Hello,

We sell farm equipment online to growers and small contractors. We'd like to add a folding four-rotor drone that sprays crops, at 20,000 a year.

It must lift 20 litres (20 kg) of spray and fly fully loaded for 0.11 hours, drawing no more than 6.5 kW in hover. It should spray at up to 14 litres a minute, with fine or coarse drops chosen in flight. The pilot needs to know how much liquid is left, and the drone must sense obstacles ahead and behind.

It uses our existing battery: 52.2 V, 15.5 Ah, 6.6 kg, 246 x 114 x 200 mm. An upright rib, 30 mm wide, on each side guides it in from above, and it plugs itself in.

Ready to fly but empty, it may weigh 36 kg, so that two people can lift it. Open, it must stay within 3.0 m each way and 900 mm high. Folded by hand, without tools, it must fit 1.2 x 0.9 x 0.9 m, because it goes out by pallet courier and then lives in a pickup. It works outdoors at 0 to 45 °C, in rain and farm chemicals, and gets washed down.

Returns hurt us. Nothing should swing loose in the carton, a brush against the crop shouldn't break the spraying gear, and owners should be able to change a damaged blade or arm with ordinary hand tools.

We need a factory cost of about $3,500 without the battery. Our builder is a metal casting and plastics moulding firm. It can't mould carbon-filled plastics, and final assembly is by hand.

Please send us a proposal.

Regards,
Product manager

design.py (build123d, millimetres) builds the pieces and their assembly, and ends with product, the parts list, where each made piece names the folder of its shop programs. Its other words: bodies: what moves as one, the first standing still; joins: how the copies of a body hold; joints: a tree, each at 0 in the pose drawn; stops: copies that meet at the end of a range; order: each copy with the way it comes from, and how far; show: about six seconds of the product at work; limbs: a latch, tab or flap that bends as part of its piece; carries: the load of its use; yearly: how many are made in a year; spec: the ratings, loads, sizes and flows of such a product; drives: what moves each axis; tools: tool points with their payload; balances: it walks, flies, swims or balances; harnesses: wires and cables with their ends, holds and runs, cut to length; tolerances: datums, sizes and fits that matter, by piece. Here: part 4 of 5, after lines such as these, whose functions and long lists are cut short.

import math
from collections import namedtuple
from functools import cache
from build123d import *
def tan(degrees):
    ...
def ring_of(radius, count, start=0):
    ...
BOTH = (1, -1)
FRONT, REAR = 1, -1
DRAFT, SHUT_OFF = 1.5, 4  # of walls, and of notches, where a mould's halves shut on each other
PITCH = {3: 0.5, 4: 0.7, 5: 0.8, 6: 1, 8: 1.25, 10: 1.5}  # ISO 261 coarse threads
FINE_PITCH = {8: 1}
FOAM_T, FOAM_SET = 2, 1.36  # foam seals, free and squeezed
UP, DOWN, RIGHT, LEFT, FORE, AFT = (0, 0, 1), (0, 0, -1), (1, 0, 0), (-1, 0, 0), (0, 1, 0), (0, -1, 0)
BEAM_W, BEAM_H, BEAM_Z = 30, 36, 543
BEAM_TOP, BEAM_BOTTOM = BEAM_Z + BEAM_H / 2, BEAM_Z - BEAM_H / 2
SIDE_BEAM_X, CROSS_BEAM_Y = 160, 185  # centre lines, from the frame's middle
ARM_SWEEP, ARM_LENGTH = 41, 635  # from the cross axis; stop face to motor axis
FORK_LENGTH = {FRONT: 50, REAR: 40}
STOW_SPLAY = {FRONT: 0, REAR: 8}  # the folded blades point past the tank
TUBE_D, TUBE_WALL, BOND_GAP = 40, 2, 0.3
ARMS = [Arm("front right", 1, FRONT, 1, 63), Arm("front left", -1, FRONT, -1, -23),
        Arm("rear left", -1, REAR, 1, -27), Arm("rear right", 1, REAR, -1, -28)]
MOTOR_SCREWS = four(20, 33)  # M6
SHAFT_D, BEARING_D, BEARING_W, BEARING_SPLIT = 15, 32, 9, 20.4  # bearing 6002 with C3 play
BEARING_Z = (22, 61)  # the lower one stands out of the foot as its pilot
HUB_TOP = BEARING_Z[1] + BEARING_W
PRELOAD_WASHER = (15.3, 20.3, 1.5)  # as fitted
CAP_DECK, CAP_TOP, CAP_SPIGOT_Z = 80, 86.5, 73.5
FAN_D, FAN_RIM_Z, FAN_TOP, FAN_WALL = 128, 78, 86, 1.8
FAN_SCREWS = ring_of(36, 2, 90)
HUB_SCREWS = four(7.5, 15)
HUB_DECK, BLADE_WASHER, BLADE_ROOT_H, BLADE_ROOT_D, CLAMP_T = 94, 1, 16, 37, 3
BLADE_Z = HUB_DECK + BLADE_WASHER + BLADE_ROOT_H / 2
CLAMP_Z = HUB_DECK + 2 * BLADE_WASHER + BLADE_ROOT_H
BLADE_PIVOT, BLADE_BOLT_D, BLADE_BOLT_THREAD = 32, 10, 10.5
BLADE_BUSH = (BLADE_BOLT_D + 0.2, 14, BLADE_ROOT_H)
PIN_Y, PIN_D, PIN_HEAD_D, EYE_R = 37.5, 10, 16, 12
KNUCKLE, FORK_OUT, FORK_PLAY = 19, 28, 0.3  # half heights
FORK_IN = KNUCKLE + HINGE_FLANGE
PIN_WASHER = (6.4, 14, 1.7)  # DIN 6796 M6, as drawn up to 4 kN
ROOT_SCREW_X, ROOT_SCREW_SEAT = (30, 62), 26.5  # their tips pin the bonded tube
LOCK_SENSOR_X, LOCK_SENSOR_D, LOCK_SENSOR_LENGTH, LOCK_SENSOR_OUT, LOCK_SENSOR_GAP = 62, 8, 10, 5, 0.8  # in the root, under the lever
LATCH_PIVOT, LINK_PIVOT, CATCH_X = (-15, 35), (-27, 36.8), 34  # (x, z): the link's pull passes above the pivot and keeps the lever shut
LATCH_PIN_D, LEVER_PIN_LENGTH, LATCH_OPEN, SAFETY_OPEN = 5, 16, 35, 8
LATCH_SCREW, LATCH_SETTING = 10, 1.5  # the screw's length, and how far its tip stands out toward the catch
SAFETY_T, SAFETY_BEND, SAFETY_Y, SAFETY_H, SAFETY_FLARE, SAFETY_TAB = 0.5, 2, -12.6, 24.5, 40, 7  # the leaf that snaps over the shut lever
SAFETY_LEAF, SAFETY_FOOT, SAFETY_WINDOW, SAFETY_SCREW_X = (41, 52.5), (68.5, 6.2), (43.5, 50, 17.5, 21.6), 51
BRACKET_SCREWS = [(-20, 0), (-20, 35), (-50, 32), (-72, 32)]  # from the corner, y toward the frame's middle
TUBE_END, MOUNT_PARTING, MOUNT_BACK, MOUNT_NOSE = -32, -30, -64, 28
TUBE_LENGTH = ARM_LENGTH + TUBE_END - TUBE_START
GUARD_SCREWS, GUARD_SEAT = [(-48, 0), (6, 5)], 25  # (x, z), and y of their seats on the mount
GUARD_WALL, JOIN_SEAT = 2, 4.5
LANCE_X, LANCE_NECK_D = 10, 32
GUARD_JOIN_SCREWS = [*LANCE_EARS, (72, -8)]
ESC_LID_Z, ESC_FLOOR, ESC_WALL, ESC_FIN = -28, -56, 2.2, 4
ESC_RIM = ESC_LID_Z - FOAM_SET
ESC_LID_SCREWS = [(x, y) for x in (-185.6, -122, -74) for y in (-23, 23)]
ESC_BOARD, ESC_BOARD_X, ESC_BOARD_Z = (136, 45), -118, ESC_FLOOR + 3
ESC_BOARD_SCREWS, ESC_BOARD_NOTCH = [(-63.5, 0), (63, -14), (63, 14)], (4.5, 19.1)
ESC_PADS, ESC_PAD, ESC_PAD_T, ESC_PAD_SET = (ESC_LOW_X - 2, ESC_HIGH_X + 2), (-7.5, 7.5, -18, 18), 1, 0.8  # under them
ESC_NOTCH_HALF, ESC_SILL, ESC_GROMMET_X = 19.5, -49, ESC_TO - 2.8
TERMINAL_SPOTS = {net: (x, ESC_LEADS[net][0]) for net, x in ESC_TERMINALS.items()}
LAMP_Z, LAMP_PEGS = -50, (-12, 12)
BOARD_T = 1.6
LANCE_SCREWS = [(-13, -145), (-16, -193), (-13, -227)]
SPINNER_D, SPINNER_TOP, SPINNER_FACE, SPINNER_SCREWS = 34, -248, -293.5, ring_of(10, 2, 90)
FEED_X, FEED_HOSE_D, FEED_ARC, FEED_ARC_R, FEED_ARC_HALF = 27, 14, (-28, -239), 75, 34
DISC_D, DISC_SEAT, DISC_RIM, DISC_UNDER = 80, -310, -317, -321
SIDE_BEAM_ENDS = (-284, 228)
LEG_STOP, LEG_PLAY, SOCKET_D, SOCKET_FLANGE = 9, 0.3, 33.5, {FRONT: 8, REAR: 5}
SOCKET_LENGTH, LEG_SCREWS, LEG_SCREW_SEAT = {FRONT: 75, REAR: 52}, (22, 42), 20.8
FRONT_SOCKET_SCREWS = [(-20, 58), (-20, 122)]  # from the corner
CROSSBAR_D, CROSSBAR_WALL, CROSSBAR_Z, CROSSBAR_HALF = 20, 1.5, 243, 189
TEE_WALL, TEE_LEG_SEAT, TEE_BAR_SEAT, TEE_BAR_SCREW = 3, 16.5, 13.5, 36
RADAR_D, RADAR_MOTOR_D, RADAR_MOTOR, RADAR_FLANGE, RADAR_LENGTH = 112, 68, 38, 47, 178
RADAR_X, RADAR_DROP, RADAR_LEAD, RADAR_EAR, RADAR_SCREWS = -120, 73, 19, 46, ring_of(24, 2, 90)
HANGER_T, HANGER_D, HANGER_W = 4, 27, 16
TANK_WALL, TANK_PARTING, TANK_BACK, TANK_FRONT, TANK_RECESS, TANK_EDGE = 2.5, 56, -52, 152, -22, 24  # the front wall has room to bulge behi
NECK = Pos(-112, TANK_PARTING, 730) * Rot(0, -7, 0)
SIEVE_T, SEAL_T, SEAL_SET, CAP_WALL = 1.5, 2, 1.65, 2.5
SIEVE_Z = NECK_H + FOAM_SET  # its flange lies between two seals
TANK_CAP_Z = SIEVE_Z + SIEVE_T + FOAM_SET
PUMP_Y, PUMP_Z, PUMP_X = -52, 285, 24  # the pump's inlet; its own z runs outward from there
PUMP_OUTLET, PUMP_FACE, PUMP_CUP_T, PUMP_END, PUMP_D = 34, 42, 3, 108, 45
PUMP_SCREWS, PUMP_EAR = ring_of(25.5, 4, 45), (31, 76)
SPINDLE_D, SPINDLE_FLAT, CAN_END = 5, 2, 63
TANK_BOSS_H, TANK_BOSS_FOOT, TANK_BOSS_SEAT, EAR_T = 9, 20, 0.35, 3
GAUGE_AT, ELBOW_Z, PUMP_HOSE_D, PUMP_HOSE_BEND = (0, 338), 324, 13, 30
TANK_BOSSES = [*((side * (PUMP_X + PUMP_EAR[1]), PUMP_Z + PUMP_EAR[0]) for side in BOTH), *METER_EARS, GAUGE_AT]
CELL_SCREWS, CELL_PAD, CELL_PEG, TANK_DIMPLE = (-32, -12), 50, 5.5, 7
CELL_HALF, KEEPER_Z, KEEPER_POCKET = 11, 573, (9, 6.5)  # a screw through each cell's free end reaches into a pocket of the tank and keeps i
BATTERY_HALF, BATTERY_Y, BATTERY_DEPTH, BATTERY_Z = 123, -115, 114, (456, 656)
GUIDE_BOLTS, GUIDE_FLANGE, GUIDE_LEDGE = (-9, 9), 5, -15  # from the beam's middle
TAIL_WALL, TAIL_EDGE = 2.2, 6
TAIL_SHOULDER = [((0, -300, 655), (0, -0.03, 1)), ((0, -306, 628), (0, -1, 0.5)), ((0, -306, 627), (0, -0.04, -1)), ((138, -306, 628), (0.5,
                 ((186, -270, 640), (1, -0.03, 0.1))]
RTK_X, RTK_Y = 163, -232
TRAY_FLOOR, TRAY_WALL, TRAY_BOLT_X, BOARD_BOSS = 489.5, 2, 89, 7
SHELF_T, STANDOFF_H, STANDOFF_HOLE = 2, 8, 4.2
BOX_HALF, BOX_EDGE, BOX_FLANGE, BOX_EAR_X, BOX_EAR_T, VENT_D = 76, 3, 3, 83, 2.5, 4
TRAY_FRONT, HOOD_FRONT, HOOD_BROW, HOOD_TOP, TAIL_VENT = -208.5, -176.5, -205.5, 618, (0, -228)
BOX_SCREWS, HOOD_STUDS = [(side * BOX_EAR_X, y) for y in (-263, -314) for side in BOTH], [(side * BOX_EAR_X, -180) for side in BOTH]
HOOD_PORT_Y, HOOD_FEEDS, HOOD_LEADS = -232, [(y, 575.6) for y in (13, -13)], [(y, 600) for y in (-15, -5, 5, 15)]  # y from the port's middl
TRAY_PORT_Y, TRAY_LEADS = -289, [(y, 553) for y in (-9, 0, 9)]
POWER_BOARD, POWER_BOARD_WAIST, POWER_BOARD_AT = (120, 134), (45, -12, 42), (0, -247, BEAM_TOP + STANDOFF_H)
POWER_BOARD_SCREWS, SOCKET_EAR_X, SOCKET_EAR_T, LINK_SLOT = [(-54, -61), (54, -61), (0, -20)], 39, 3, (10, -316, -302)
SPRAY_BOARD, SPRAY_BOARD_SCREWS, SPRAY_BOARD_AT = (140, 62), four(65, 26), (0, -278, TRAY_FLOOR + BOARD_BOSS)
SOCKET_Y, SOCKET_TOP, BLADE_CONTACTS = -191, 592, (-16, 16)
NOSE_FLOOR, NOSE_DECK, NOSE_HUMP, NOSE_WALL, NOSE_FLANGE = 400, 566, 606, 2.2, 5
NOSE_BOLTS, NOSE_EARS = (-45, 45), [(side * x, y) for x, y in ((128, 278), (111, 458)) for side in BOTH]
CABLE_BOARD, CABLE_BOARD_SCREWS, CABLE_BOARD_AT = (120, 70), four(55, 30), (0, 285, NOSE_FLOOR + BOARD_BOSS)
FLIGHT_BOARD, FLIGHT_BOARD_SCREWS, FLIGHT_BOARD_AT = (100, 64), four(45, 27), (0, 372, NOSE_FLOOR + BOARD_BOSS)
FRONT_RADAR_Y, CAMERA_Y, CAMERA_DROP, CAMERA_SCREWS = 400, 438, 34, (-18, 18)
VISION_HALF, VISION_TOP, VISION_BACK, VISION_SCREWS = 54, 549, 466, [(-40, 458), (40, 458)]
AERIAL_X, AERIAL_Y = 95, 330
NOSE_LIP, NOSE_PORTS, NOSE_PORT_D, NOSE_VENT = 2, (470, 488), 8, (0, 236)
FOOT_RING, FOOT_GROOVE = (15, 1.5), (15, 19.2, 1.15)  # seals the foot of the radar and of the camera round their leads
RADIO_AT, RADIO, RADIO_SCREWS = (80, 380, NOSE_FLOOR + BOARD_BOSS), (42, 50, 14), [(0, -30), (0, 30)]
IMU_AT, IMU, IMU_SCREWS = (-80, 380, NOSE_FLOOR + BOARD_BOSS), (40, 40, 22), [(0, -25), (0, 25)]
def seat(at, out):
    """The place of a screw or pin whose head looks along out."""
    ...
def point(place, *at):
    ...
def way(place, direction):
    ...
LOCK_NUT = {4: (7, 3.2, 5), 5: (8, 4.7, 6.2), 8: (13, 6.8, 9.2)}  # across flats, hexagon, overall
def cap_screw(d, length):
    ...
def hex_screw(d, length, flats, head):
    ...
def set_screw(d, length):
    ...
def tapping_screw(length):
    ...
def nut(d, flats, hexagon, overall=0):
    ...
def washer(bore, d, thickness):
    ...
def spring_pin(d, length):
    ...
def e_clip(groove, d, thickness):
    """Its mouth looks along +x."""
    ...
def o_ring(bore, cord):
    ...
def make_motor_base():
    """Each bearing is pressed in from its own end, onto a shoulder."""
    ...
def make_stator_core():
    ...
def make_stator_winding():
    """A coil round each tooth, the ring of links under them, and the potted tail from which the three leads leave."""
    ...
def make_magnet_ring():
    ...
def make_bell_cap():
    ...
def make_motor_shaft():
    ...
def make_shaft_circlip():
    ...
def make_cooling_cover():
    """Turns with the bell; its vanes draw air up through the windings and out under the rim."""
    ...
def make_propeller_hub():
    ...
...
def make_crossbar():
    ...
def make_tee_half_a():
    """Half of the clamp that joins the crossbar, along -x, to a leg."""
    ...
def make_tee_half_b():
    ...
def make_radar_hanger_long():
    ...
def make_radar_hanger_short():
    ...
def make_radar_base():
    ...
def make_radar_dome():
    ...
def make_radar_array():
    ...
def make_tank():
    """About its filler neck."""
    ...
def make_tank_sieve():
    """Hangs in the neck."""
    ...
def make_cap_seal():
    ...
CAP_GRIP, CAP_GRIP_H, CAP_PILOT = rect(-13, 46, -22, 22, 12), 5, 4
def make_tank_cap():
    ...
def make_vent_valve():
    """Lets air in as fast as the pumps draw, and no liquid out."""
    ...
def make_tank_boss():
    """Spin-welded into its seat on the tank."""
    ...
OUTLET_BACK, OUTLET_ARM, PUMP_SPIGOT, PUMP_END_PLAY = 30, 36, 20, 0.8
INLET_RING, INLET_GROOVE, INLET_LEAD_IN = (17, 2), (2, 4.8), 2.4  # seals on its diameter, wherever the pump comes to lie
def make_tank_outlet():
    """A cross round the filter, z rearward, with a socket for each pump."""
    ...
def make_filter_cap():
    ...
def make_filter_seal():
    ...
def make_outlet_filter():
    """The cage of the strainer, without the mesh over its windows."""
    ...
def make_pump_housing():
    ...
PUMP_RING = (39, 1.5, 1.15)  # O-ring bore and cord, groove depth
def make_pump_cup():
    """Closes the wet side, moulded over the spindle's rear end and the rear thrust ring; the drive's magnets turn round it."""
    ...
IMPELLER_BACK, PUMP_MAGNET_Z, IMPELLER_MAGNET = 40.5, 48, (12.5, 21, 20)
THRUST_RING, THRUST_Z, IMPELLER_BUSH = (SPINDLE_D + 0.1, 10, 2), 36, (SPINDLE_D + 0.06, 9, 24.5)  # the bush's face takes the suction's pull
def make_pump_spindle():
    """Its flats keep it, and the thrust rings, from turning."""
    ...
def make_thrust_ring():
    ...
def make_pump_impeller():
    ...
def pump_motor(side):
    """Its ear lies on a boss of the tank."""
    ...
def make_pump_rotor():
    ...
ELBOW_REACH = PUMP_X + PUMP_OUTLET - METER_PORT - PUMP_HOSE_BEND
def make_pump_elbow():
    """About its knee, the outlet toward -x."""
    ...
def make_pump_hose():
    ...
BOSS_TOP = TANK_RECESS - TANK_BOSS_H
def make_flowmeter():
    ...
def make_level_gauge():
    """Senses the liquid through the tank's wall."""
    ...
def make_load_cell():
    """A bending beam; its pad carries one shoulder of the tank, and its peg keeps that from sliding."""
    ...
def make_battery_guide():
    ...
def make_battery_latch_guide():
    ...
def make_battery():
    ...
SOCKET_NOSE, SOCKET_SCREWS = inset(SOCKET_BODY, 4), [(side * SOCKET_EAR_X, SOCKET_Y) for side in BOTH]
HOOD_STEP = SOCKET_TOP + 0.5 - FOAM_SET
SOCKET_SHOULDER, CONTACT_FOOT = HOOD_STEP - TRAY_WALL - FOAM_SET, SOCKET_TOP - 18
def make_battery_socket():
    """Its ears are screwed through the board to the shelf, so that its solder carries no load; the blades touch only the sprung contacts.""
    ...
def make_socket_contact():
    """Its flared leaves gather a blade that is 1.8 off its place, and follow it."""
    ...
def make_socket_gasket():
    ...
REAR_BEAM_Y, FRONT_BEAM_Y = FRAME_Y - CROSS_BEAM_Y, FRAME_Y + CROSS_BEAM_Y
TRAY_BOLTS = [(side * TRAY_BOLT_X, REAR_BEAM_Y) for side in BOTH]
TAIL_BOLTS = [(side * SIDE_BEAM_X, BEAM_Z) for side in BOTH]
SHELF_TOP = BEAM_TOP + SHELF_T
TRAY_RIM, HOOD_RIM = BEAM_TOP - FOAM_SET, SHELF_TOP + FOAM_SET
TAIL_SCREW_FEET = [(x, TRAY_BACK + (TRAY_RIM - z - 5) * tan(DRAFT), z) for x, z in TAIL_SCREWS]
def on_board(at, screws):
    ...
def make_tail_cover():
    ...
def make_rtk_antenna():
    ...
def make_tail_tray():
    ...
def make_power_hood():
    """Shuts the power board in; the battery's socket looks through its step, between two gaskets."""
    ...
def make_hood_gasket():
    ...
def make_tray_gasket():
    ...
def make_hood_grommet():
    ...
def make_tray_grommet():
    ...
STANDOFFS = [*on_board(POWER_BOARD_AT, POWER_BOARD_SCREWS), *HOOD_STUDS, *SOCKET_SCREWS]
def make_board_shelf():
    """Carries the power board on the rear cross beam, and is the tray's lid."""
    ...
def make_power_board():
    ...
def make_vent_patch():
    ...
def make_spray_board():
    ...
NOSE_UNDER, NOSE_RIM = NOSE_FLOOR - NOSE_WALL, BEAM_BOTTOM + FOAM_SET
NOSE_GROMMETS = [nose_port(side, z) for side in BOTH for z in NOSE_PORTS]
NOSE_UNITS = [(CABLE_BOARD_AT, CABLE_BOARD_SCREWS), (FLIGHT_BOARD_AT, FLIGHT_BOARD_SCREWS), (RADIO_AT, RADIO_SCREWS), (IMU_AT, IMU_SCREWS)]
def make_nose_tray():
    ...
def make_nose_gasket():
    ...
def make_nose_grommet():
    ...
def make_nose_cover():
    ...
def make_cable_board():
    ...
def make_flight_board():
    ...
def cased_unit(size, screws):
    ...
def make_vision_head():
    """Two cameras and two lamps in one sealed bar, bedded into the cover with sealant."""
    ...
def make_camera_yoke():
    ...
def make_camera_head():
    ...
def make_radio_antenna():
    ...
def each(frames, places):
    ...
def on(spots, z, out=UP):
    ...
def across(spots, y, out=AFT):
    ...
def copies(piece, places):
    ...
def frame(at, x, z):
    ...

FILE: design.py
CORNERS = [corner_place(a.side, a.end) for a in ARMS]
HINGES = [hinge_place(a.side, a.end) for a in ARMS]
PINS = [place * Pos(0, hand(a.side, a.end) * PIN_Y, 0) for a, place in zip(ARMS, HINGES)]
SENSORS, SAFETIES = each(HINGES, [LOCK_SENSOR]), each(HINGES, [ROOT_PAD])
MOTORS = [motor_place(a.side, a.end) for a in ARMS]
SEALS = [[place * Pos(x, 0, 0) * Plane.YZ.location for place, x in ((fold, 1 - FORK_LENGTH[a.end]), (motor, TUBE_END - 4))] for a, fold, motor in zip(ARMS, HINGES, MOTORS)]
ROTORS = [place * Rot(0, 0, a.blade_bearing - 90 + a.side * (90 - a.end * ARM_SWEEP)) for a, place in zip(ARMS, MOTORS)]
BLADES = [each([rotor], [Rot(0, 0, angle) * Pos(BLADE_PIVOT, 0, BLADE_Z) for angle in (0, 180)]) for rotor in ROTORS]
LEGS = [leg_place(a.side, a.end) for a in ARMS]
FRONT_SOCKET_SPOTS = [spot for side in BOTH for spot in corner_spots(side, FRONT, FRONT_SOCKET_SCREWS)]
LANCES = [place * Pos(LANCE_X, 0, 0) for place in MOTORS[2:]]
TEES = [frame((side * TEE_X, CROSSBAR_Y, CROSSBAR_Z), (side, 0, 0), Vector(TEE_OUT) * side) for side in BOTH]
HANGERS = [frame((HANGER_X[kind], CROSSBAR_Y, CROSSBAR_Z), DOWN, out) for kind, out in (("short", LEFT), ("long", RIGHT))]
RADARS = [frame((RADAR_X, CROSSBAR_Y, CROSSBAR_Z - RADAR_DROP), UP, RIGHT), Pos(0, FRONT_RADAR_Y, NOSE_DECK)]
OUTLET = frame((0, PUMP_Y, PUMP_Z), RIGHT, AFT)
PUMPS = [frame((side * PUMP_X, PUMP_Y, PUMP_Z), UP, (side, 0, 0)) for side in BOTH]
ELBOWS = [frame((side * (PUMP_X + PUMP_OUTLET), PUMP_Y, ELBOW_Z), (side, 0, 0), UP) for side in BOTH]
GUIDES = [frame((side * CROSS_BEAM_HALF, BATTERY_Y, BEAM_Z), (0, -side, 0), (-side, 0, 0)) for side in BOTH]
GUIDE_SPOTS = [(side * SIDE_BEAM_X, BATTERY_Y + y) for side in BOTH for y in GUIDE_BOLTS]
SHOULDER_AT, SHOULDER_UP = TAIL_SHOULDER[0]
RTKS = [seat((side * RTK_X, RTK_Y, SHOULDER_AT[2] - SHOULDER_UP[1] * (RTK_Y - SHOULDER_AT[1])), SHOULDER_UP) for side in BOTH]
AERIALS = [Pos(side * AERIAL_X, AERIAL_Y, NOSE_UNDER) for side in BOTH]
CAMERA = Pos(0, CAMERA_Y, NOSE_UNDER)
SMALL_BOARDS = [(SPRAY_BOARD_AT, SPRAY_BOARD_SCREWS), *NOSE_UNITS]
LAMP = frame((LAMP_SEAT, 0, LAMP_Z), FORE, (-1, 0, -tan(DRAFT)))
HOOD_PORTS, TRAY_PORTS = ([frame((side * (BOX_HALF - TRAY_WALL - inward), y, 0), (0, side, 0), (side, 0, 0)) for side in BOTH] for y, inward in ((HOOD_PORT_Y, 0.8), (TRAY_PORT_Y, 0.3)))

if __name__ == "__main__":
    assembly = Compound(children=[
        *copies(make_side_beam(), [Pos(side * SIDE_BEAM_X, 0, BEAM_Z) * Rot(0, 0, 90) for side in BOTH]),  # Side beam
        *copies(make_cross_beam(), [Pos(0, y, BEAM_Z) for y in (FRONT_BEAM_Y, REAR_BEAM_Y)]),  # Cross beam
        CORNERS[0] * make_front_bracket_right(),  # Front bracket right-1
        CORNERS[1] * make_front_bracket_left(),  # Front bracket left-1
        CORNERS[2] * make_rear_bracket_left(),  # Rear bracket left-1
        CORNERS[3] * make_rear_bracket_right(),  # Rear bracket right-1
        *copies(make_corner_gusset(), [CORNERS[0] * Pos(0, 0, -BEAM_H - SHELF_T), CORNERS[1] * Pos(0, 0, -BEAM_H) * Rot(0, 180, 0)]),  # Corner gusset
        *copies(make_tie_mount(), TIE_MOUNTS),  # Tie mount
        LEGS[0] * make_front_leg_socket_right(),  # Front leg socket right-1
        LEGS[1] * make_front_leg_socket_left(),  # Front leg socket left-1
        LEGS[2] * make_rear_leg_socket_left(),  # Rear leg socket left-1
        LEGS[3] * make_rear_leg_socket_right(),  # Rear leg socket right-1
        *copies(cap_screw(5, 50), [bolt for a in ARMS for bolt in on(corner_spots(a.side, a.end, BRACKET_SCREWS), *((SHELF_TOP, UP) if a.end == FRONT else (BEAM_BOTTOM - SOCKET_FLANGE[REAR], DOWN)))]),  # Frame bolt, thread lock
        *copies(cap_screw(5, 55), on(FRONT_SOCKET_SPOTS, SHELF_TOP)),  # Leg socket bolt
        *copies(nut(5, *LOCK_NUT[5]), on(FRONT_SOCKET_SPOTS, BEAM_BOTTOM - SOCKET_FLANGE[FRONT], DOWN)),  # Leg socket nut
        *copies(make_landing_hoop(), map(hoop_place, BOTH)),  # Landing hoop
        *copies(cap_screw(4, 40), [leg * seat((a.side * (LEG_SCREW_SEAT + 0.1 - (z + 5) * tan(0.7)), 0, z), (a.side, 0, 0)) for a, leg in zip(ARMS, LEGS) for z in LEG_SCREWS]),  # Leg screw, thread lock
        Pos(0, CROSSBAR_Y, CROSSBAR_Z) * make_crossbar(),  # Crossbar-1
        *copies(make_tee_half_a(), TEES),  # Tee half A
        *copies(make_tee_half_b(), each(TEES, [Rot(180, 0, 0)])),  # Tee half B
        *copies(cap_screw(4, 40), each(TEES, [Pos(0, 0, TEE_LEG_SEAT)])),  # Tee screw
        *copies(cap_screw(4, 35), [*each(TEES, [Pos(-TEE_BAR_SCREW, 0, TEE_BAR_SEAT)]), *each(HANGERS, across([(0, HANGER_W / 2)], 0.05 - HANGER_D / 2))]),  # Crossbar screw
        *copies(nut(4, *LOCK_NUT[4]), [*each(TEES, [seat((0, 0, -TEE_LEG_SEAT), DOWN), seat((-TEE_BAR_SCREW, 0, -TEE_BAR_SEAT), DOWN)]),
                                       *each(HANGERS, across([(0, HANGER_W / 2)], HANGER_D / 2 - 0.05, FORE))]),  # Lock nut

        *copies(make_arm_root_a(), HINGES[1::2]),  # Arm root A
        *copies(make_arm_root_b(), HINGES[0::2]),  # Arm root B
        *copies(make_hinge_pin(), each(PINS, [Pos(0, 0, FORK_IN)])),  # Hinge pin
        *copies(make_hinge_bush(), each(PINS, [Pos(0, 0, KNUCKLE), seat((0, 0, -KNUCKLE), DOWN)])),  # Hinge bush
        *copies(washer(*PIN_WASHER), each(PINS, [seat((0, 0, -FORK_OUT), DOWN)])),  # Conical spring washer
        *copies(cap_screw(6, 12), each(PINS, [seat((0, 0, -FORK_OUT - PIN_WASHER[2]), DOWN)])),  # Pin screw, thread lock
        *copies(make_striker(), each(HINGES, [seat((CATCH_X, 0, LATCH_PIVOT[1]), RIGHT)])),  # Latch striker
        *copies(make_safety_catch(), SAFETIES),  # Safety catch
        *copies(cap_screw(3, 5), each(SAFETIES, [Pos(SAFETY_SCREW_X, 0, SAFETY_T)])),  # Safety catch screw, thread lock
        *copies(make_latch_lever(), HINGES),  # Latch lever
        *copies(make_latch_link(), HINGES),  # Latch link
        *copies(set_screw(6, LATCH_SCREW), each(HINGES, [seat((CATCH_X + LATCH_SCREW, 0, LATCH_PIVOT[1]), RIGHT)])),  # Latch setting screw, nylon patch
        *copies(spring_pin(LATCH_PIN_D, LEVER_PIN_LENGTH), each(HINGES, [frame((LATCH_PIVOT[0], LEVER_PIN_LENGTH / 2, LATCH_PIVOT[1]), RIGHT, AFT)])),  # Lever pin
        *copies(make_link_pin(), each(HINGES, across([LINK_PIVOT], -LINK_SIDE))),  # Link pin
        *copies(e_clip(*LINK_CLIP), each(HINGES, [frame((LINK_PIVOT[0], LINK_PIN_GRIP - LINK_SIDE, LINK_PIVOT[1]), DOWN, FORE)])),  # Link clip
        *copies(make_lock_sensor(), SENSORS),  # Arm lock sensor, thread lock
        MOTORS[0] * arm_tube(1, FRONT),  # Arm tube front right-1
        MOTORS[1] * arm_tube(-1, FRONT),  # Arm tube front left-1
        MOTORS[2] * arm_tube(-1, REAR),  # Arm tube rear left-1
        MOTORS[3] * arm_tube(1, REAR),  # Arm tube rear right-1
        *copies(cap_screw(4, 8), each(HINGES, [ROOT_SCREW_FACE * seat((x, 0, 0), DOWN) for x in ROOT_SCREW_X])),  # Root screw, thread lock
        *copies(make_front_cable_seal(), SEALS[0] + SEALS[1]),  # Front cable seal
        *copies(make_rear_cable_seal(), SEALS[2] + SEALS[3]),  # Rear cable seal
        *copies(make_motor_mount(), MOTORS),  # Motor mount
        *copies(make_motor_guard_a(), MOTORS),  # Motor guard A
        *copies(make_motor_guard_b(), MOTORS),  # Motor guard B
        *copies(cap_screw(4, 10), each(MOTORS, [*across(GUARD_SCREWS, GUARD_SEAT + 3, FORE), *across(GUARD_SCREWS, -GUARD_SEAT - 3)])),  # Guard screw, thread lock
        *copies(tapping_screw(13), each(MOTORS, across(GUARD_JOIN_SCREWS, JOIN_SEAT, FORE))),  # Guard joining screw

        *copies(make_motor_base(), MOTORS),  # Motor base
        *copies(cap_screw(6, 14), each(MOTORS, on(MOTOR_SCREWS, MOTOR_SCREW_SEAT, DOWN))),  # Motor screw, thread lock
        *copies(make_stator_core(), MOTORS),  # Motor stator
        *copies(make_stator_winding(), MOTORS),  # Motor winding
        *copies(washer(BEARING_SPLIT + 0.1, BEARING_D, BEARING_W), each(MOTORS, [Pos(0, 0, z) for z in BEARING_Z])),  # Bearing outer ring
        *copies(washer(SHAFT_D, BEARING_SPLIT, BEARING_W), each(MOTORS, [Pos(0, 0, z) for z in BEARING_Z])),  # Bearing inner ring
        *copies(washer(*PRELOAD_WASHER), each(ROTORS, [Pos(0, 0, HUB_TOP)])),  # Preload wave washer
        *copies(make_motor_shaft(), ROTORS),  # Motor shaft
        *copies(make_shaft_circlip(), each(ROTORS, [Pos(0, 0, BEARING_Z[0] - 1.05)])),  # Shaft circlip
        *copies(make_magnet_ring(), ROTORS),  # Motor magnet ring
        *copies(make_bell_cap(), ROTORS),  # Bell cap
        *copies(make_cooling_cover(), ROTORS),  # Cooling cover
        *copies(cap_screw(3, 8), each(ROTORS, on(FAN_SCREWS, FAN_TOP))),  # Cooling cover screw, thread lock
        *copies(make_propeller_hub(), ROTORS),  # Propeller hub
        *copies(make_blade_clamp(), each(ROTORS, [Pos(0, 0, CLAMP_Z)])),  # Propeller clamp
        *copies(cap_screw(5, 40), each(ROTORS, on(HUB_SCREWS, CLAMP_Z + CLAMP_T))),  # Hub screw, thread lock
        *copies(make_blade_ccw(), BLADES[0] + BLADES[2]),  # Propeller blade CCW
        *copies(make_blade_cw(), BLADES[1] + BLADES[3]),  # Propeller blade CW
        *copies(make_spar_ccw(), BLADES[0] + BLADES[2]),  # Blade spar CCW
        *copies(make_spar_cw(), BLADES[1] + BLADES[3]),  # Blade spar CW
        *copies(washer(*BLADE_BUSH), each(sum(BLADES, []), [Pos(0, 0, -BLADE_ROOT_H / 2)])),  # Blade bush
        *copies(washer(BLADE_BOLT_D + 0.5, 30, BLADE_WASHER), each(sum(BLADES, []), [Pos(0, 0, -BLADE_ROOT_H / 2 - BLADE_WASHER), Pos(0, 0, BLADE_ROOT_H / 2)])),  # Friction washer
        *copies(make_blade_bolt(), each(ROTORS, on(ring_of(BLADE_PIVOT, 2), CLAMP_Z + CLAMP_T))),  # Pivot bolt
        *copies(nut(8, *LOCK_NUT[8]), each(ROTORS, on(ring_of(BLADE_PIVOT, 2), CAP_TOP, DOWN))),  # Pivot nut

        *copies(make_esc_case(), MOTORS),  # ESC case
        *copies(make_esc_lid(), MOTORS),  # ESC lid
        *copies(make_esc_board(), each(MOTORS, [Pos(ESC_BOARD_X, 0, ESC_BOARD_Z)])),  # ESC board
        *copies(make_esc_terminal(), each(MOTORS, [Pos(ESC_BOARD_X + x, y, ESC_BOARD_Z + BOARD_T) for x, y in TERMINAL_SPOTS.values()])),  # ESC terminal
        *copies(make_esc_gasket(), each(MOTORS, [Pos(0, 0, ESC_RIM)])),  # ESC gasket
        *copies(make_esc_grommet(), each(MOTORS, [Plane.YZ.offset(ESC_GROMMET_X).location])),  # ESC grommet
        *copies(make_thermal_pad(), each(MOTORS, [Pos(ESC_BOARD_X + x, 0, ESC_BOARD_Z) for x in ESC_PADS])),  # Thermal pad
        *copies(cap_screw(3, 6), each(MOTORS, on(on_board((ESC_BOARD_X, 0), ESC_BOARD_SCREWS), ESC_BOARD_Z + BOARD_T))),  # ESC board screw, nylon patch
        *copies(cap_screw(3, 10), each(MOTORS, on(ESC_LID_SCREWS, ESC_SCREW_SEAT))),  # ESC lid screw, nylon patch
        *copies(washer(4.5, 8, 1), each(MOTORS, [seat((ESC_SCREW_X, 0, ESC_LID_Z), DOWN)])),  # ESC washer
        *copies(cap_screw(4, 10), each(MOTORS, [seat((ESC_SCREW_X, 0, ESC_LID_Z - 1), DOWN)])),  # ESC fixing screw, thread lock
        *copies(make_arm_lamp(), each(MOTORS[:2], [LAMP])),  # Front lamp lens
        *copies(make_arm_lamp(), each(MOTORS[2:], [LAMP])),  # Rear lamp lens

        *copies(make_lance_neck(), LANCES),  # Lance neck
        *copies(make_lance_shell_a(), LANCES),  # Lance shell A
        *copies(make_lance_shell_b(), LANCES),  # Lance shell B
        *copies(tapping_screw(13), each(LANCES, across(LANCE_SCREWS, JOIN_SEAT, FORE))),  # Lance screw
        *copies(make_spray_valve(), LANCES),  # Solenoid valve
        *copies(make_feed_hose(), LANCES),  # Feed hose
        *copies(make_feed_nipple(), LANCES),  # Feed nipple
        *copies(make_atomizer_motor(), LANCES),  # Atomizer motor
        *copies(make_atomizer_rotor(), LANCES),  # Atomizer motor shaft
        *copies(make_atomizer_shroud(), LANCES),  # Atomizer shroud
        *copies(cap_screw(3, 8), each(LANCES, on(SPINNER_SCREWS, SPINNER_FACE - 2, DOWN))),  # Shroud screw, nylon patch
        *copies(make_feed_plate(), LANCES),  # Feed plate
        *copies(make_atomizer_disc(), LANCES),  # Atomizer disc
        *copies(nut(4, *LOCK_NUT[4]), each(LANCES, [seat((0, 0, DISC_UNDER), DOWN)])),  # Disc nut

        NECK * make_tank(),  # Tank-1
        NECK * Pos(0, 0, SIEVE_Z) * make_tank_sieve(),  # Tank sieve-1
        *copies(make_cap_seal(), [NECK * Pos(0, 0, z - (FOAM_T + FOAM_SET) / 2) for z in (TANK_CAP_Z, SIEVE_Z)]),  # Cap seal
        NECK * Pos(0, 0, TANK_CAP_Z) * make_tank_cap(),  # Tank cap-1
        NECK * Pos(0, 0, TANK_CAP_Z + CAP_GRIP_H) * make_vent_valve(),  # Vent valve-1
        *copies(make_tank_boss(), across(TANK_BOSSES, TANK_RECESS)),  # Tank boss
        *copies(tapping_screw(9.5), across(TANK_BOSSES, BOSS_TOP - EAR_T)),  # Tank screw
        OUTLET * make_tank_outlet(),  # Tank outlet-1
        OUTLET * Pos(0, 0, PUMP_Y - TANK_RECESS + 3) * make_outlet_filter(),  # Outlet filter-1
        OUTLET * Pos(0, 0, OUTLET_BACK) * make_filter_seal(),  # Filter seal-1
        OUTLET * Pos(0, 0, OUTLET_BACK + SEAL_SET) * make_filter_cap(),  # Filter cap-1
        *copies(o_ring(*INLET_RING), each(PUMPS, [Pos(0, 0, sum(INLET_GROOVE) / 2)])),  # Inlet O-ring
        *copies(make_pump_housing(), PUMPS),  # Pump housing
        *copies(o_ring(*PUMP_RING[:2]), each(PUMPS, [Pos(0, 0, PUMP_FACE + PUMP_RING[2] / 2)])),  # Pump O-ring
        *copies(make_pump_cup(), PUMPS),  # Pump cup
        *copies(make_pump_spindle(), PUMPS),  # Pump spindle
        *copies(make_thrust_ring(), each(PUMPS, [Pos(0, 0, THRUST_Z), Pos(0, 0, CAN_END)])),  # Thrust washer
        *copies(washer(*IMPELLER_BUSH), each(PUMPS, [Pos(0, 0, THRUST_Z + THRUST_RING[2])])),  # Impeller bush
        *copies(make_pump_impeller(), PUMPS),  # Pump impeller
        *copies(washer(*IMPELLER_MAGNET), each(PUMPS, [Pos(0, 0, IMPELLER_BACK)])),  # Impeller magnet
        PUMPS[0] * pump_motor(1),  # Pump motor right-1
        PUMPS[1] * pump_motor(-1),  # Pump motor left-1
        *copies(make_pump_rotor(), PUMPS),  # Pump drive magnet
        *copies(tapping_screw(16), each(PUMPS, on(PUMP_SCREWS, PUMP_FACE + PUMP_CUP_T + 4))),  # Pump screw
        *copies(make_pump_elbow(), ELBOWS),  # Pump elbow
        *copies(make_pump_hose(), each(ELBOWS, [Pos(-ELBOW_REACH, 0, 0)])),  # Pump hose
        Pos(0, 0, 0) * make_flowmeter(),  # Flowmeter-1
        Pos(0, 0, 0) * make_level_gauge(),  # Level gauge-1
        *copies(make_load_cell(), [Pos(side * SIDE_BEAM_X, 0, 0) for side in BOTH]),  # Load cell
        *copies(cap_screw(5, 45), on([(side * SIDE_BEAM_X, y) for side in BOTH for y in CELL_SCREWS], BEAM_BOTTOM, DOWN)),  # Load cell bolt, thread lock
        *copies(hex_screw(6, 40, 10, 4), [seat((side * (SIDE_BEAM_X + CELL_HALF), TANK_PARTING, KEEPER_Z), (side, 0, 0)) for side in BOTH]),  # Tank keeper screw, nylon patch

        GUIDES[0] * make_battery_latch_guide(),  # Battery latch guide-1
        GUIDES[1] * make_battery_guide(),  # Battery guide-1
        *copies(cap_screw(5, 50), on(GUIDE_SPOTS, BEAM_TOP + GUIDE_FLANGE)),  # Guide bolt
        *copies(nut(5, *LOCK_NUT[5]), on(GUIDE_SPOTS, BEAM_BOTTOM, DOWN)),  # Guide nut
        Pos(0, 0, 0) * make_battery(),  # Battery-1
        Pos(0, 0, 0) * make_battery_socket(),  # Power socket-1
        *copies(make_socket_contact(), [Pos(x, SOCKET_Y, CONTACT_FOOT) for x in BLADE_CONTACTS]),  # Socket contact
        *copies(cap_screw(3, 10), on(SOCKET_SCREWS, POWER_BOARD_AT[2] + BOARD_T + SOCKET_EAR_T)),  # Socket screw, nylon patch
        *copies(make_socket_gasket(), [Pos(0, 0, z) for z in (SOCKET_SHOULDER, HOOD_STEP)]),  # Socket gasket
        Pos(0, 0, BEAM_TOP) * make_board_shelf(),  # Board shelf-1
        *copies(washer(3, STANDOFF_HOLE, STANDOFF_H), on(STANDOFFS, BEAM_TOP)),  # Standoff
        Pos(POWER_BOARD_AT) * make_power_board(),  # Power board-1
        *copies(cap_screw(3, 6), on(STANDOFFS[:5], POWER_BOARD_AT[2] + BOARD_T)),  # Power board screw, nylon patch
        Pos(0, 0, 0) * make_power_hood(),  # Power hood-1
        Pos(0, 0, SHELF_TOP) * make_hood_gasket(),  # Hood gasket-1
        *copies(make_hood_grommet(), HOOD_PORTS),  # Hood grommet
        Pos(0, 0, 0) * make_tail_tray(),  # Tail tray-1
        Pos(0, 0, TRAY_RIM) * make_tray_gasket(),  # Tray gasket-1
        *copies(make_tray_grommet(), TRAY_PORTS),  # Tray grommet
        *copies(tapping_screw(13), on(BOX_SCREWS, HOOD_RIM + BOX_EAR_T)),  # Hood screw
        *copies(make_vent_patch(), [seat((*TAIL_VENT, TRAY_FLOOR - TRAY_WALL), DOWN), seat((*NOSE_VENT, NOSE_UNDER), DOWN)]),  # Vent membrane
        *copies(cap_screw(5, 50), [*on(TRAY_BOLTS, SHELF_TOP), *on([(x, FRONT_BEAM_Y) for x in NOSE_BOLTS], BEAM_BOTTOM - NOSE_FLANGE, DOWN)]),  # Tray bolt
        *copies(nut(5, *LOCK_NUT[5]), [*on(TRAY_BOLTS, BEAM_BOTTOM, DOWN), *on([(x, FRONT_BEAM_Y) for x in NOSE_BOLTS], BEAM_TOP)]),  # Tray nut
        Pos(SPRAY_BOARD_AT) * make_spray_board(),  # Spray board-1
        Pos(0, 0, 0) * make_tail_cover(),  # Tail cover-1
        *copies(cap_screw(4, 12), across(TAIL_BOLTS, SIDE_BEAM_ENDS[0] - 3)),  # Tail bolt, nylon patch
        *copies(tapping_screw(9.5), [seat((x, y - 2.5, z), AFT) for x, y, z in TAIL_SCREW_FEET]),  # Tail screw
        *copies(make_rtk_antenna(), RTKS),  # RTK antenna
        *copies(make_radio_antenna(), AERIALS),  # Radio antenna
        *copies(nut(10, 16, 5), [*each(RTKS, [seat((0, 0, -TAIL_WALL), DOWN)]), *each(AERIALS, [Pos(0, 0, NOSE_WALL)])]),  # Antenna nut, nylon patch
        HANGERS[0] * make_radar_hanger_short(),  # Radar hanger short-1
        HANGERS[1] * make_radar_hanger_long(),  # Radar hanger long-1
        *copies(make_radar_base(), RADARS),  # Radar base
        *copies(make_radar_array(), RADARS),  # Radar array
        *copies(make_radar_dome(), RADARS),  # Radar dome

        *copies(cap_screw(4, 10), [HANGERS[0] * Pos(RADAR_DROP - RADAR_EAR, 0, HANGER_T), HANGERS[1] * Pos(RADAR_DROP, 0, HANGER_T),
                                   *each(RADARS[1:], on(RADAR_SCREWS, -NOSE_WALL, DOWN))]),  # Radar screw, nylon patch

        Pos(0, 0, 0) * make_nose_tray(),  # Nose tray-1
        Pos(0, 0, 0) * make_nose_cover(),  # Nose cover-1
        Pos(0, 0, BEAM_BOTTOM) * make_nose_gasket(),  # Nose gasket-1
        *copies(make_nose_grommet(), NOSE_GROMMETS),  # Nose grommet
        *copies(o_ring(*FOOT_RING), [CAMERA * Pos(0, 0, -FOOT_GROOVE[2] / 2), RADARS[1] * Pos(RADAR_LEAD, 0, FOOT_GROOVE[2] / 2)]),  # Foot O-ring
        Pos(RADIO_AT) * cased_unit(RADIO, RADIO_SCREWS),  # Radio unit-1
        Pos(IMU_AT) * cased_unit(IMU, IMU_SCREWS),  # Inertial unit-1
        Pos(CABLE_BOARD_AT) * make_cable_board(),  # Cable board-1
        Pos(FLIGHT_BOARD_AT) * make_flight_board(),  # Flight board-1
        *copies(tapping_screw(8), [screw for at, screws in SMALL_BOARDS for screw in on(on_board(at, screws), at[2] + BOARD_T)]),  # Board screw
        Pos(0, 0, 0) * make_vision_head(),  # Vision head-1
        *copies(tapping_screw(9.5), [*on(NOSE_EARS, BEAM_BOTTOM - EAR_T, DOWN), *on(VISION_SCREWS, VISION_TOP - EAR_T, DOWN)]),  # Nose screw
        CAMERA * make_camera_yoke(),  # Camera yoke-1
        CAMERA * Pos(0, 0, -CAMERA_DROP) * make_camera_head(),  # Camera head-1
        *copies(cap_screw(3, 8), on([(x, CAMERA_Y) for x in CAMERA_SCREWS], NOSE_FLOOR)),  # Camera screw, nylon patch
    ])


# ---------------------------------------------------------------- pieces
BLACK, GREY, BLACK_PAINT, BLACK_ANODISED = "#26262b plastic", "#aeb2c0 plastic", "#1b1b1f paint", "black anodised"
CAST, NYLON, ALLOY = "aluminium A380", "PA6-GF30", "aluminium 6061-T6"


def made(material, finish, *names, folder=None, **more):
    return {name: {"folder": folder or name.lower().replace(" ", "_"), "material": material, "finish": finish, **more} for name in names}


def bought(what, *names, **more):
    return {name: {"bought": what, **more} for name in names}


def stainless(what, *names):
    return bought(what, *names, material="stainless steel 304", finish="stainless steel")


def unit(what, name, material, finish, grams, **more):
    return bought(what, name, material=material, finish=finish, grams=grams, **more)


def threads(d, spots, z0, z1, male=False):
    return [{"male": male, "d": d, "pitch": PITCH[d], "from": [x, y, z0], "to": [x, y, z1]} for x, y in spots]


AXIS = [(0, 0)]
ROTOR_MOTOR = "frameless outer-rotor brushless motor 10028, stator 100 x 28, 59 KV, 52 V 4600 W, sensorless"
SPINNER = "sealed brushless atomizer motor with Hall sensors and a driver that limits its supply to 2.3 A, 52 V 120 W, 16000 rpm"
PUMP_MOTOR = "sealed brushless pump motor with driver, Hall sensors and magnet coupling, 52 V 100 W, 12000 rpm"
RADAR = "rotating phased-array radar with scan motor and encoder, 52 V 15 W, CAN"
CAMERA_UNIT = "FPV camera with tilt gimbal motor and encoder, 12 V 4 W, CAN, serial video on coax"
POWER_SOCKET = "blind-mate blade power socket with screw ears and floating sprung contacts, two poles, 60 V 350 A"
PIECES = {
    **made("aluminium 6063-T6", BLACK_ANODISED, "Side beam", "Cross beam", "Crossbar"),
    **made(ALLOY, BLACK_ANODISED, "Landing hoop", "Corner gusset", "Board shelf", "Latch link"),
    **made(ALLOY, "aluminium", "Propeller hub"),
    **made(ALLOY, "aluminium", "Propeller clamp", folder="blade_clamp"),
    **made(CAST, BLACK_PAINT, *(f"{end} {piece} {side}" for end in ("Front", "Rear") for piece in ("bracket", "leg socket") for side in ("right", "left")),
           "Arm root A", "Arm root B", "Latch lever", "Motor mount", "Motor base", "Bell cap", "ESC case"),
    **made("stainless steel 420", "stainless steel", "Motor shaft", "Hinge pin", "Link pin"),
    **made("stainless spring steel 301", "stainless steel", "Safety catch"),
    **made("bolt steel 23MnB4", "zinc steel", "Pivot bolt", folder="blade_bolt",
           threads=threads(8, AXIS, -BLADE_BOLT_SHOULDER - PITCH[8], -BLADE_BOLT_GRIP - BLADE_BOLT_THREAD, male=True)),
    **made(NYLON, "#3a3a40 plastic", "Propeller blade CCW", folder="blade_ccw"),
    **made(NYLON, "#3a3a40 plastic", "Propeller blade CW", folder="blade_cw"),
    **made(NYLON, "#3a3a40 plastic", "Blade spar CCW", "Blade spar CW"),
    **made(NYLON, BLACK, "Motor guard A", "Motor guard B", "Cooling cover", "ESC lid", "Lance shell A", "Lance shell B", "Tee half A", "Tee half B",
           "Radar hanger short", "Radar hanger long", "Battery guide", "Battery latch guide", "Tail tray", "Power hood"),
    **made(NYLON, "#55555e plastic", "Nose tray"),
    **made("ASA", GREY, "Tail cover", "Nose cover"),
    **made("PC", "#d8453c plastic", "Front lamp lens", folder="arm_lamp"),
    **made("PC", "#23382c plastic", "Rear lamp lens", folder="arm_lamp"),
    **made("PP-GF30", BLACK, "Atomizer shroud", "Feed plate", "Atomizer disc", "Pump housing", "Pump cup", "Pump impeller"),
    **made("HDPE", "#f1eef4 plastic", "Tank"),
    **made("HDPE", BLACK, "Tank boss", "Tank outlet"),
    **made("PP", BLACK, "Tank cap", "Filter cap", "Tank sieve"),
    **made("rubber FKM", "black rubber", "Filter seal"),
    **made("foam", "black rubber", "Cap seal", "ESC gasket", "Hood gasket", "Tray gasket", "Socket gasket", "Nose gasket"),  # closed-cell EPDM
    **made("rubber EPDM", "black rubber", "Front cable seal", "Rear cable seal", "ESC grommet", "Hood grommet", "Tray grommet", "Lance neck"),
    **made("FR4", "green plastic", "ESC board", "Power board", "Spray board", "Cable board", "Flight board"),  # varnished, in gasketed housings

    **bought(f"carbon fibre tube {TUBE_D} x {TUBE_WALL} x {TUBE_LENGTH}, ends ground to h9, drilled", *(f"Arm tube {a.name}" for a in ARMS), material="carbon fibre", finish="#2c2c32 paint", grams=220),
    **unit(ROTOR_MOTOR, "Motor stator", "silicon steel", "#7d8a55 paint", 520),
    **unit(ROTOR_MOTOR, "Motor winding", "copper", "copper", 220),
    **unit(ROTOR_MOTOR, "Motor magnet ring", "steel and NdFeB", "#303036 paint", 290),
    **bought("deep groove ball bearing 6002-2RS C3 sealed, 15 x 32 x 9, 5.85 kN", "Bearing outer ring", "Bearing inner ring", material="bearing steel 100Cr6", finish="ground steel"),
    **unit("shaft circlip DIN 471 15 x 1, groove 14.3 x 1.1", "Shaft circlip", "stainless spring steel", "stainless steel", 0.7, flexible=True),
    **unit("ptfe washer 10.5 x 30 x 1", "Friction washer", "PTFE", "white plastic", 1.4),
    **unit("solder-in terminal with M4 screw and spring washer, 85 A", "ESC terminal", "brass", "nickel", 4.5),
    **unit("self-adhesive cable tie mount 13 x 13", "Tie mount", "PA66", BLACK, 0.4),
    **unit("silicone thermal pad 1 mm, 6 W/mK", "Thermal pad", "silicone", "grey rubber", 1.5),
    **unit("ground alumina pump shaft 5 x 40, with flats", "Pump spindle", "alumina ceramic", "white plastic", 3),
    **unit("lapped alumina thrust washer 5.1 x 10 x 2, D bore", "Thrust washer", "alumina ceramic", "white plastic", 0.5),
    **unit("carbon graphite plain bush 5 x 9 x 24.5", "Impeller bush", "carbon graphite", "dark grey plastic", 2),
    **unit("slotted spring pin ISO 8752 5 x 16, heavy duty", "Lever pin", "stainless spring steel", "stainless steel", 1.5),
    **unit("umbrella valve 18, stem 3.5", "Vent valve", "silicone", "black rubber", 0.3),
    **unit("wave spring washer 15.3 x 20.3, free height 3, 60 N at 1.5", "Preload wave washer", "stainless spring steel", "stainless steel", 0.8),
    **unit("conical spring washer DIN 6796 M6, free height 2", "Conical spring washer", "stainless spring steel", "stainless steel", 1.4),
    **unit("flanged sintered bush 10 x 13 x 10, flange 16 x 1.5", "Hinge bush", "sintered bronze", "bronze", 4.4),
    **unit("hardened rest button 8 x 2, stem 4 x 5", "Latch striker", "stainless steel 420", "stainless steel", 1.3),
    **unit("knurled mould-in bush 10.2 x 14 x 16", "Blade bush", "stainless steel 303", "stainless steel", 9),
    **unit("short inductive proximity sensor M8 x 1 x 10, flush, 1.5 mm on all metals, IP67, 12 V", "Arm lock sensor, thread lock", "stainless steel 304", "stainless steel", 3,
           threads=[{"male": True, "d": LOCK_SENSOR_D, "pitch": FINE_PITCH[LOCK_SENSOR_D], "from": [0, 0, -LOCK_SENSOR_LENGTH], "to": [0, 0, 0]}]),
    **unit("solenoid valve, normally closed, 52 V 5 W, bore 6, with a socket that passes the lead on", "Solenoid valve", "PP", BLACK, 70),
    **unit("formed PU hose 14 x 9", "Feed hose", "TPU", "#7fd8ea plastic", 10, tube=FEED_HOSE_D),
    **unit("formed PU hose 13 x 9", "Pump hose", "TPU", "#dcdce2 plastic", 8, tube=PUMP_HOSE_D),
    **unit("woven mesh strainer sleeve 23 x 59, 100 mesh", "Outlet filter", "stainless steel 316", "stainless steel", 4),
    **unit("angled hose nipple 9 mm, stem 7", "Feed nipple", "PP", BLACK, 2),
    **unit("hose elbow 9 mm with union nut, stem 8", "Pump elbow", "PP", BLACK, 6),
    **unit(SPINNER, "Atomizer motor", "aluminium", BLACK_ANODISED, 110, threads=threads(3, SPINNER_SCREWS, SPINNER_FACE, SPINNER_FACE + 7)),
    **unit(SPINNER, "Atomizer motor shaft", "stainless steel 316", "stainless steel", 55, threads=threads(4, AXIS, DISC_UNDER - 7, DISC_UNDER, male=True)),
    **bought(PUMP_MOTOR, "Pump motor right", "Pump motor left", material="aluminium", finish=BLACK_ANODISED, grams=130),
    **unit(PUMP_MOTOR, "Pump drive magnet", "steel and NdFeB", "nickel", 85),
    **unit("ring magnet 21 x 12.5 x 20, four poles, sheathed", "Impeller magnet", "ferrite", "dark grey plastic", 22),
    **unit("two-channel electromagnetic flowmeter with signal adapter, 12 V, CAN", "Flowmeter", "PP", BLACK, 160),
    **unit("capacitive level sensor, 12 V", "Level gauge", "PP", BLACK, 12),
    **unit("bending beam load cell 30 kg with amplifier, 12 V, CAN", "Load cell", "aluminium", BLACK_ANODISED, 140,
           threads=[*threads(5, [(0, y) for y in CELL_SCREWS], BEAM_TOP, BEAM_TOP + 12),
                    {"male": False, "d": 6, "pitch": PITCH[6], "from": [-CELL_HALF, TANK_PARTING, KEEPER_Z], "to": [CELL_HALF, TANK_PARTING, KEEPER_Z]}]),
    **unit("lithium flight battery 14S 52.2 V 15.5 Ah with main switch, fuse, protection BMS and thermistor", "Battery", "PC", "#3b3c42 plastic", 6600),
    **unit(POWER_SOCKET, "Power socket", "PBT and copper", BLACK, 62),
    **unit(POWER_SOCKET, "Socket contact", "beryllium copper", "nickel", 4, flexible=True),
    **unit("air unit of a control and HD video link, 2.4 and 5.8 GHz, two coaxial camera inputs, encoder, UART, 12 V 8 W", "Radio unit", "aluminium", BLACK_ANODISED, 55),
    **unit("cased inertial unit with barometer, its sensors on a damped mass, UART, 12 V 1 W", "Inertial unit", "aluminium", BLACK_ANODISED, 60),
    **unit("cable grommet, bore 3.8, for a hole of 8 in a wall of 2", "Nose grommet", "rubber EPDM", "black rubber", 0.6),
    **unit("self-adhesive vent membrane on polyester backing, 12 x 0.3, IP67", "Vent membrane", "PET", "white plastic", 0.05),
    **unit("RTK GNSS antenna with receiver, 12 V, CAN", "RTK antenna", "ASA", GREY, 55, threads=threads(10, AXIS, -9, 0, male=True)),
    **unit("rod antenna 2.4 and 5.8 GHz", "Radio antenna", "TPU", BLACK, 14, threads=threads(10, AXIS, 0, 9, male=True)),
    **unit(RADAR, "Radar base", "aluminium", BLACK_PAINT, 260, threads=[*threads(4, RADAR_SCREWS, 0, 10), *threads(4, [(RADAR_EAR, 0)], RADAR_MOTOR, RADAR_MOTOR + 8)]),
    **unit(RADAR, "Radar array", "aluminium", "green plastic", 170),
    **unit(RADAR, "Radar dome", "ASA", "#8f94a8 plastic", 115, threads=threads(4, AXIS, RADAR_LENGTH, RADAR_LENGTH - 8)),
    **unit("binocular vision module with depth processor and two LED lamps, 12 V 10 W, CAN, serial video on coax", "Vision head", "PC", BLACK, 140),
    **unit(CAMERA_UNIT, "Camera yoke", "aluminium", BLACK_PAINT, 55, threads=threads(3, [(x, 0) for x in CAMERA_SCREWS], 0, -8)),
    **unit(CAMERA_UNIT, "Camera head", "PC", BLACK, 50),

    **stainless("ISO4762 M3x5", "Safety catch screw, thread lock"),
    **stainless("ISO4762 M3x6", "ESC board screw, nylon patch", "Power board screw, nylon patch"),
    **stainless("ISO4762 M3x8", "Cooling cover screw, thread lock", "Shroud screw, nylon patch", "Camera screw, nylon patch"),
    **stainless("ISO4762 M3x10", "ESC lid screw, nylon patch", "Socket screw, nylon patch"),
    **stainless("ISO4762 M4x8", "Root screw, thread lock"),
    **stainless("ISO4762 M4x10", "ESC fixing screw, thread lock", "Guard screw, thread lock", "Radar screw, nylon patch"),
    **stainless("ISO4762 M4x12", "Tail bolt, nylon patch"),
    **stainless("ISO4762 M4x35", "Crossbar screw"),
    **stainless("ISO4762 M4x40", "Tee screw", "Leg screw, thread lock"),
    **stainless("ISO4762 M5x40", "Hub screw, thread lock"),
    **stainless("ISO4762 M5x45", "Load cell bolt, thread lock"),
    **stainless("ISO4762 M5x50", "Frame bolt, thread lock", "Guide bolt", "Tray bolt"),
    **stainless("ISO4762 M5x55", "Leg socket bolt"),
    **stainless("ISO4762 M6x12", "Pin screw, thread lock"),
    **stainless("ISO4762 M6x14", "Motor screw, thread lock"),
    **stainless("ISO4017 M6x40", "Tank keeper screw, nylon patch"),
    **stainless("TAPPING 2.9x8", "Board screw"),
    **stainless("TAPPING 2.9x9.5", "Tank screw", "Tail screw", "Nose screw"),
    **stainless("TAPPING 2.9x13", "Guard joining screw", "Lance screw", "Hood screw"),
    **stainless("TAPPING 2.9x16", "Pump screw"),
    **stainless("ISO10511 M4", "Lock nut", "Disc nut"),
    **stainless("ISO7040 M5", "Tray nut", "Guide nut", "Leg socket nut"),
    **stainless("ISO7040 M8", "Pivot nut"),
    **stainless("ISO4035 M10", "Antenna nut, nylon patch"),
    **unit("bonded seal washer M4, 4.5 x 8 x 1, FKM lip", "ESC washer", "stainless steel 316", "stainless steel", 0.3),
    **stainless("ISO4026 M6x10", "Latch setting screw, nylon patch"),
    **stainless("DIN6799 4", "Link clip"),
    **bought("STANDOFF M3x8", "Standoff"),
    **bought("ORING 15x1.5", "Foot O-ring", material="rubber FKM"),
    **bought("ORING 17x2", "Inlet O-ring", material="rubber FKM"),
    **bought("ORING 39x1.5", "Pump O-ring", material="rubber FKM"),
}


# ---------------------------------------------------------------- bodies, joints and order of assembly
def of(k, *names, count=1):
    """The copies that belong to the k-th arm, lance or pump."""
    return [f"{name}-{k * count + n + 1}" for name in names for n in range(count)]


def put(names, toward=None, travel=60, place=Location(), **more):
    step = {"put": [names] if isinstance(names, str) else names, **more}
    return {**step, "from": way(place, toward), "travel": travel} if toward else step


def twist_on(name, thread, place):
    """The lugs drop between the thread's starts, and an eighth of a turn draws the cap onto its seal."""
    return put(name, path=[way(place, (0, 0, rise)) for rise in (thread.lead / 8, 30)], lead=thread.lead, at=point(place, 0, 0, 0))


def group(name, *steps):
    return {"group": name, "steps": list(steps)}


def hinge(name, base, moves, place, at=(0, 0, 0), axis=UP, **more):
    return {"name": name, "type": "hinge", "on": base, "moves": moves, "at": point(place, *at), "axis": way(place, axis), **more}


def corner_piece(arm, piece):
    end, side = arm.name.split()
    return f"{end.title()} {piece} {side}-1"


def root_of(k):
    return f"Arm root {'BA'[k % 2]}-{k // 2 + 1}"


def seals_of(k):
    return of(k % 2, "Front cable seal" if ARMS[k].end == FRONT else "Rear cable seal", count=2)


def blades_of(k, piece="Propeller blade"):
    return of(k // 2, f"{piece} {'CCW' if ARMS[k].spin > 0 else 'CW'}", count=2)


def stowed(arm):
    """The propeller turned across its arm, with both blades folded toward the body."""
    bearing = 90 - arm.side * (90 - arm.end * ARM_SWEEP)
    return {f"{arm.name} rotor": (bearing + 90 + arm.side * STOW_SPLAY[arm.end] - arm.blade_bearing) % 360, f"{arm.name} blade fold 1": 90, f"{arm.name} blade fold 2": -90}


bodies, joins, joints, stops, limbs, drives = {"frame": []}, [], [], [], [], []
arm_steps, guard_steps, propeller_steps = [], [], []
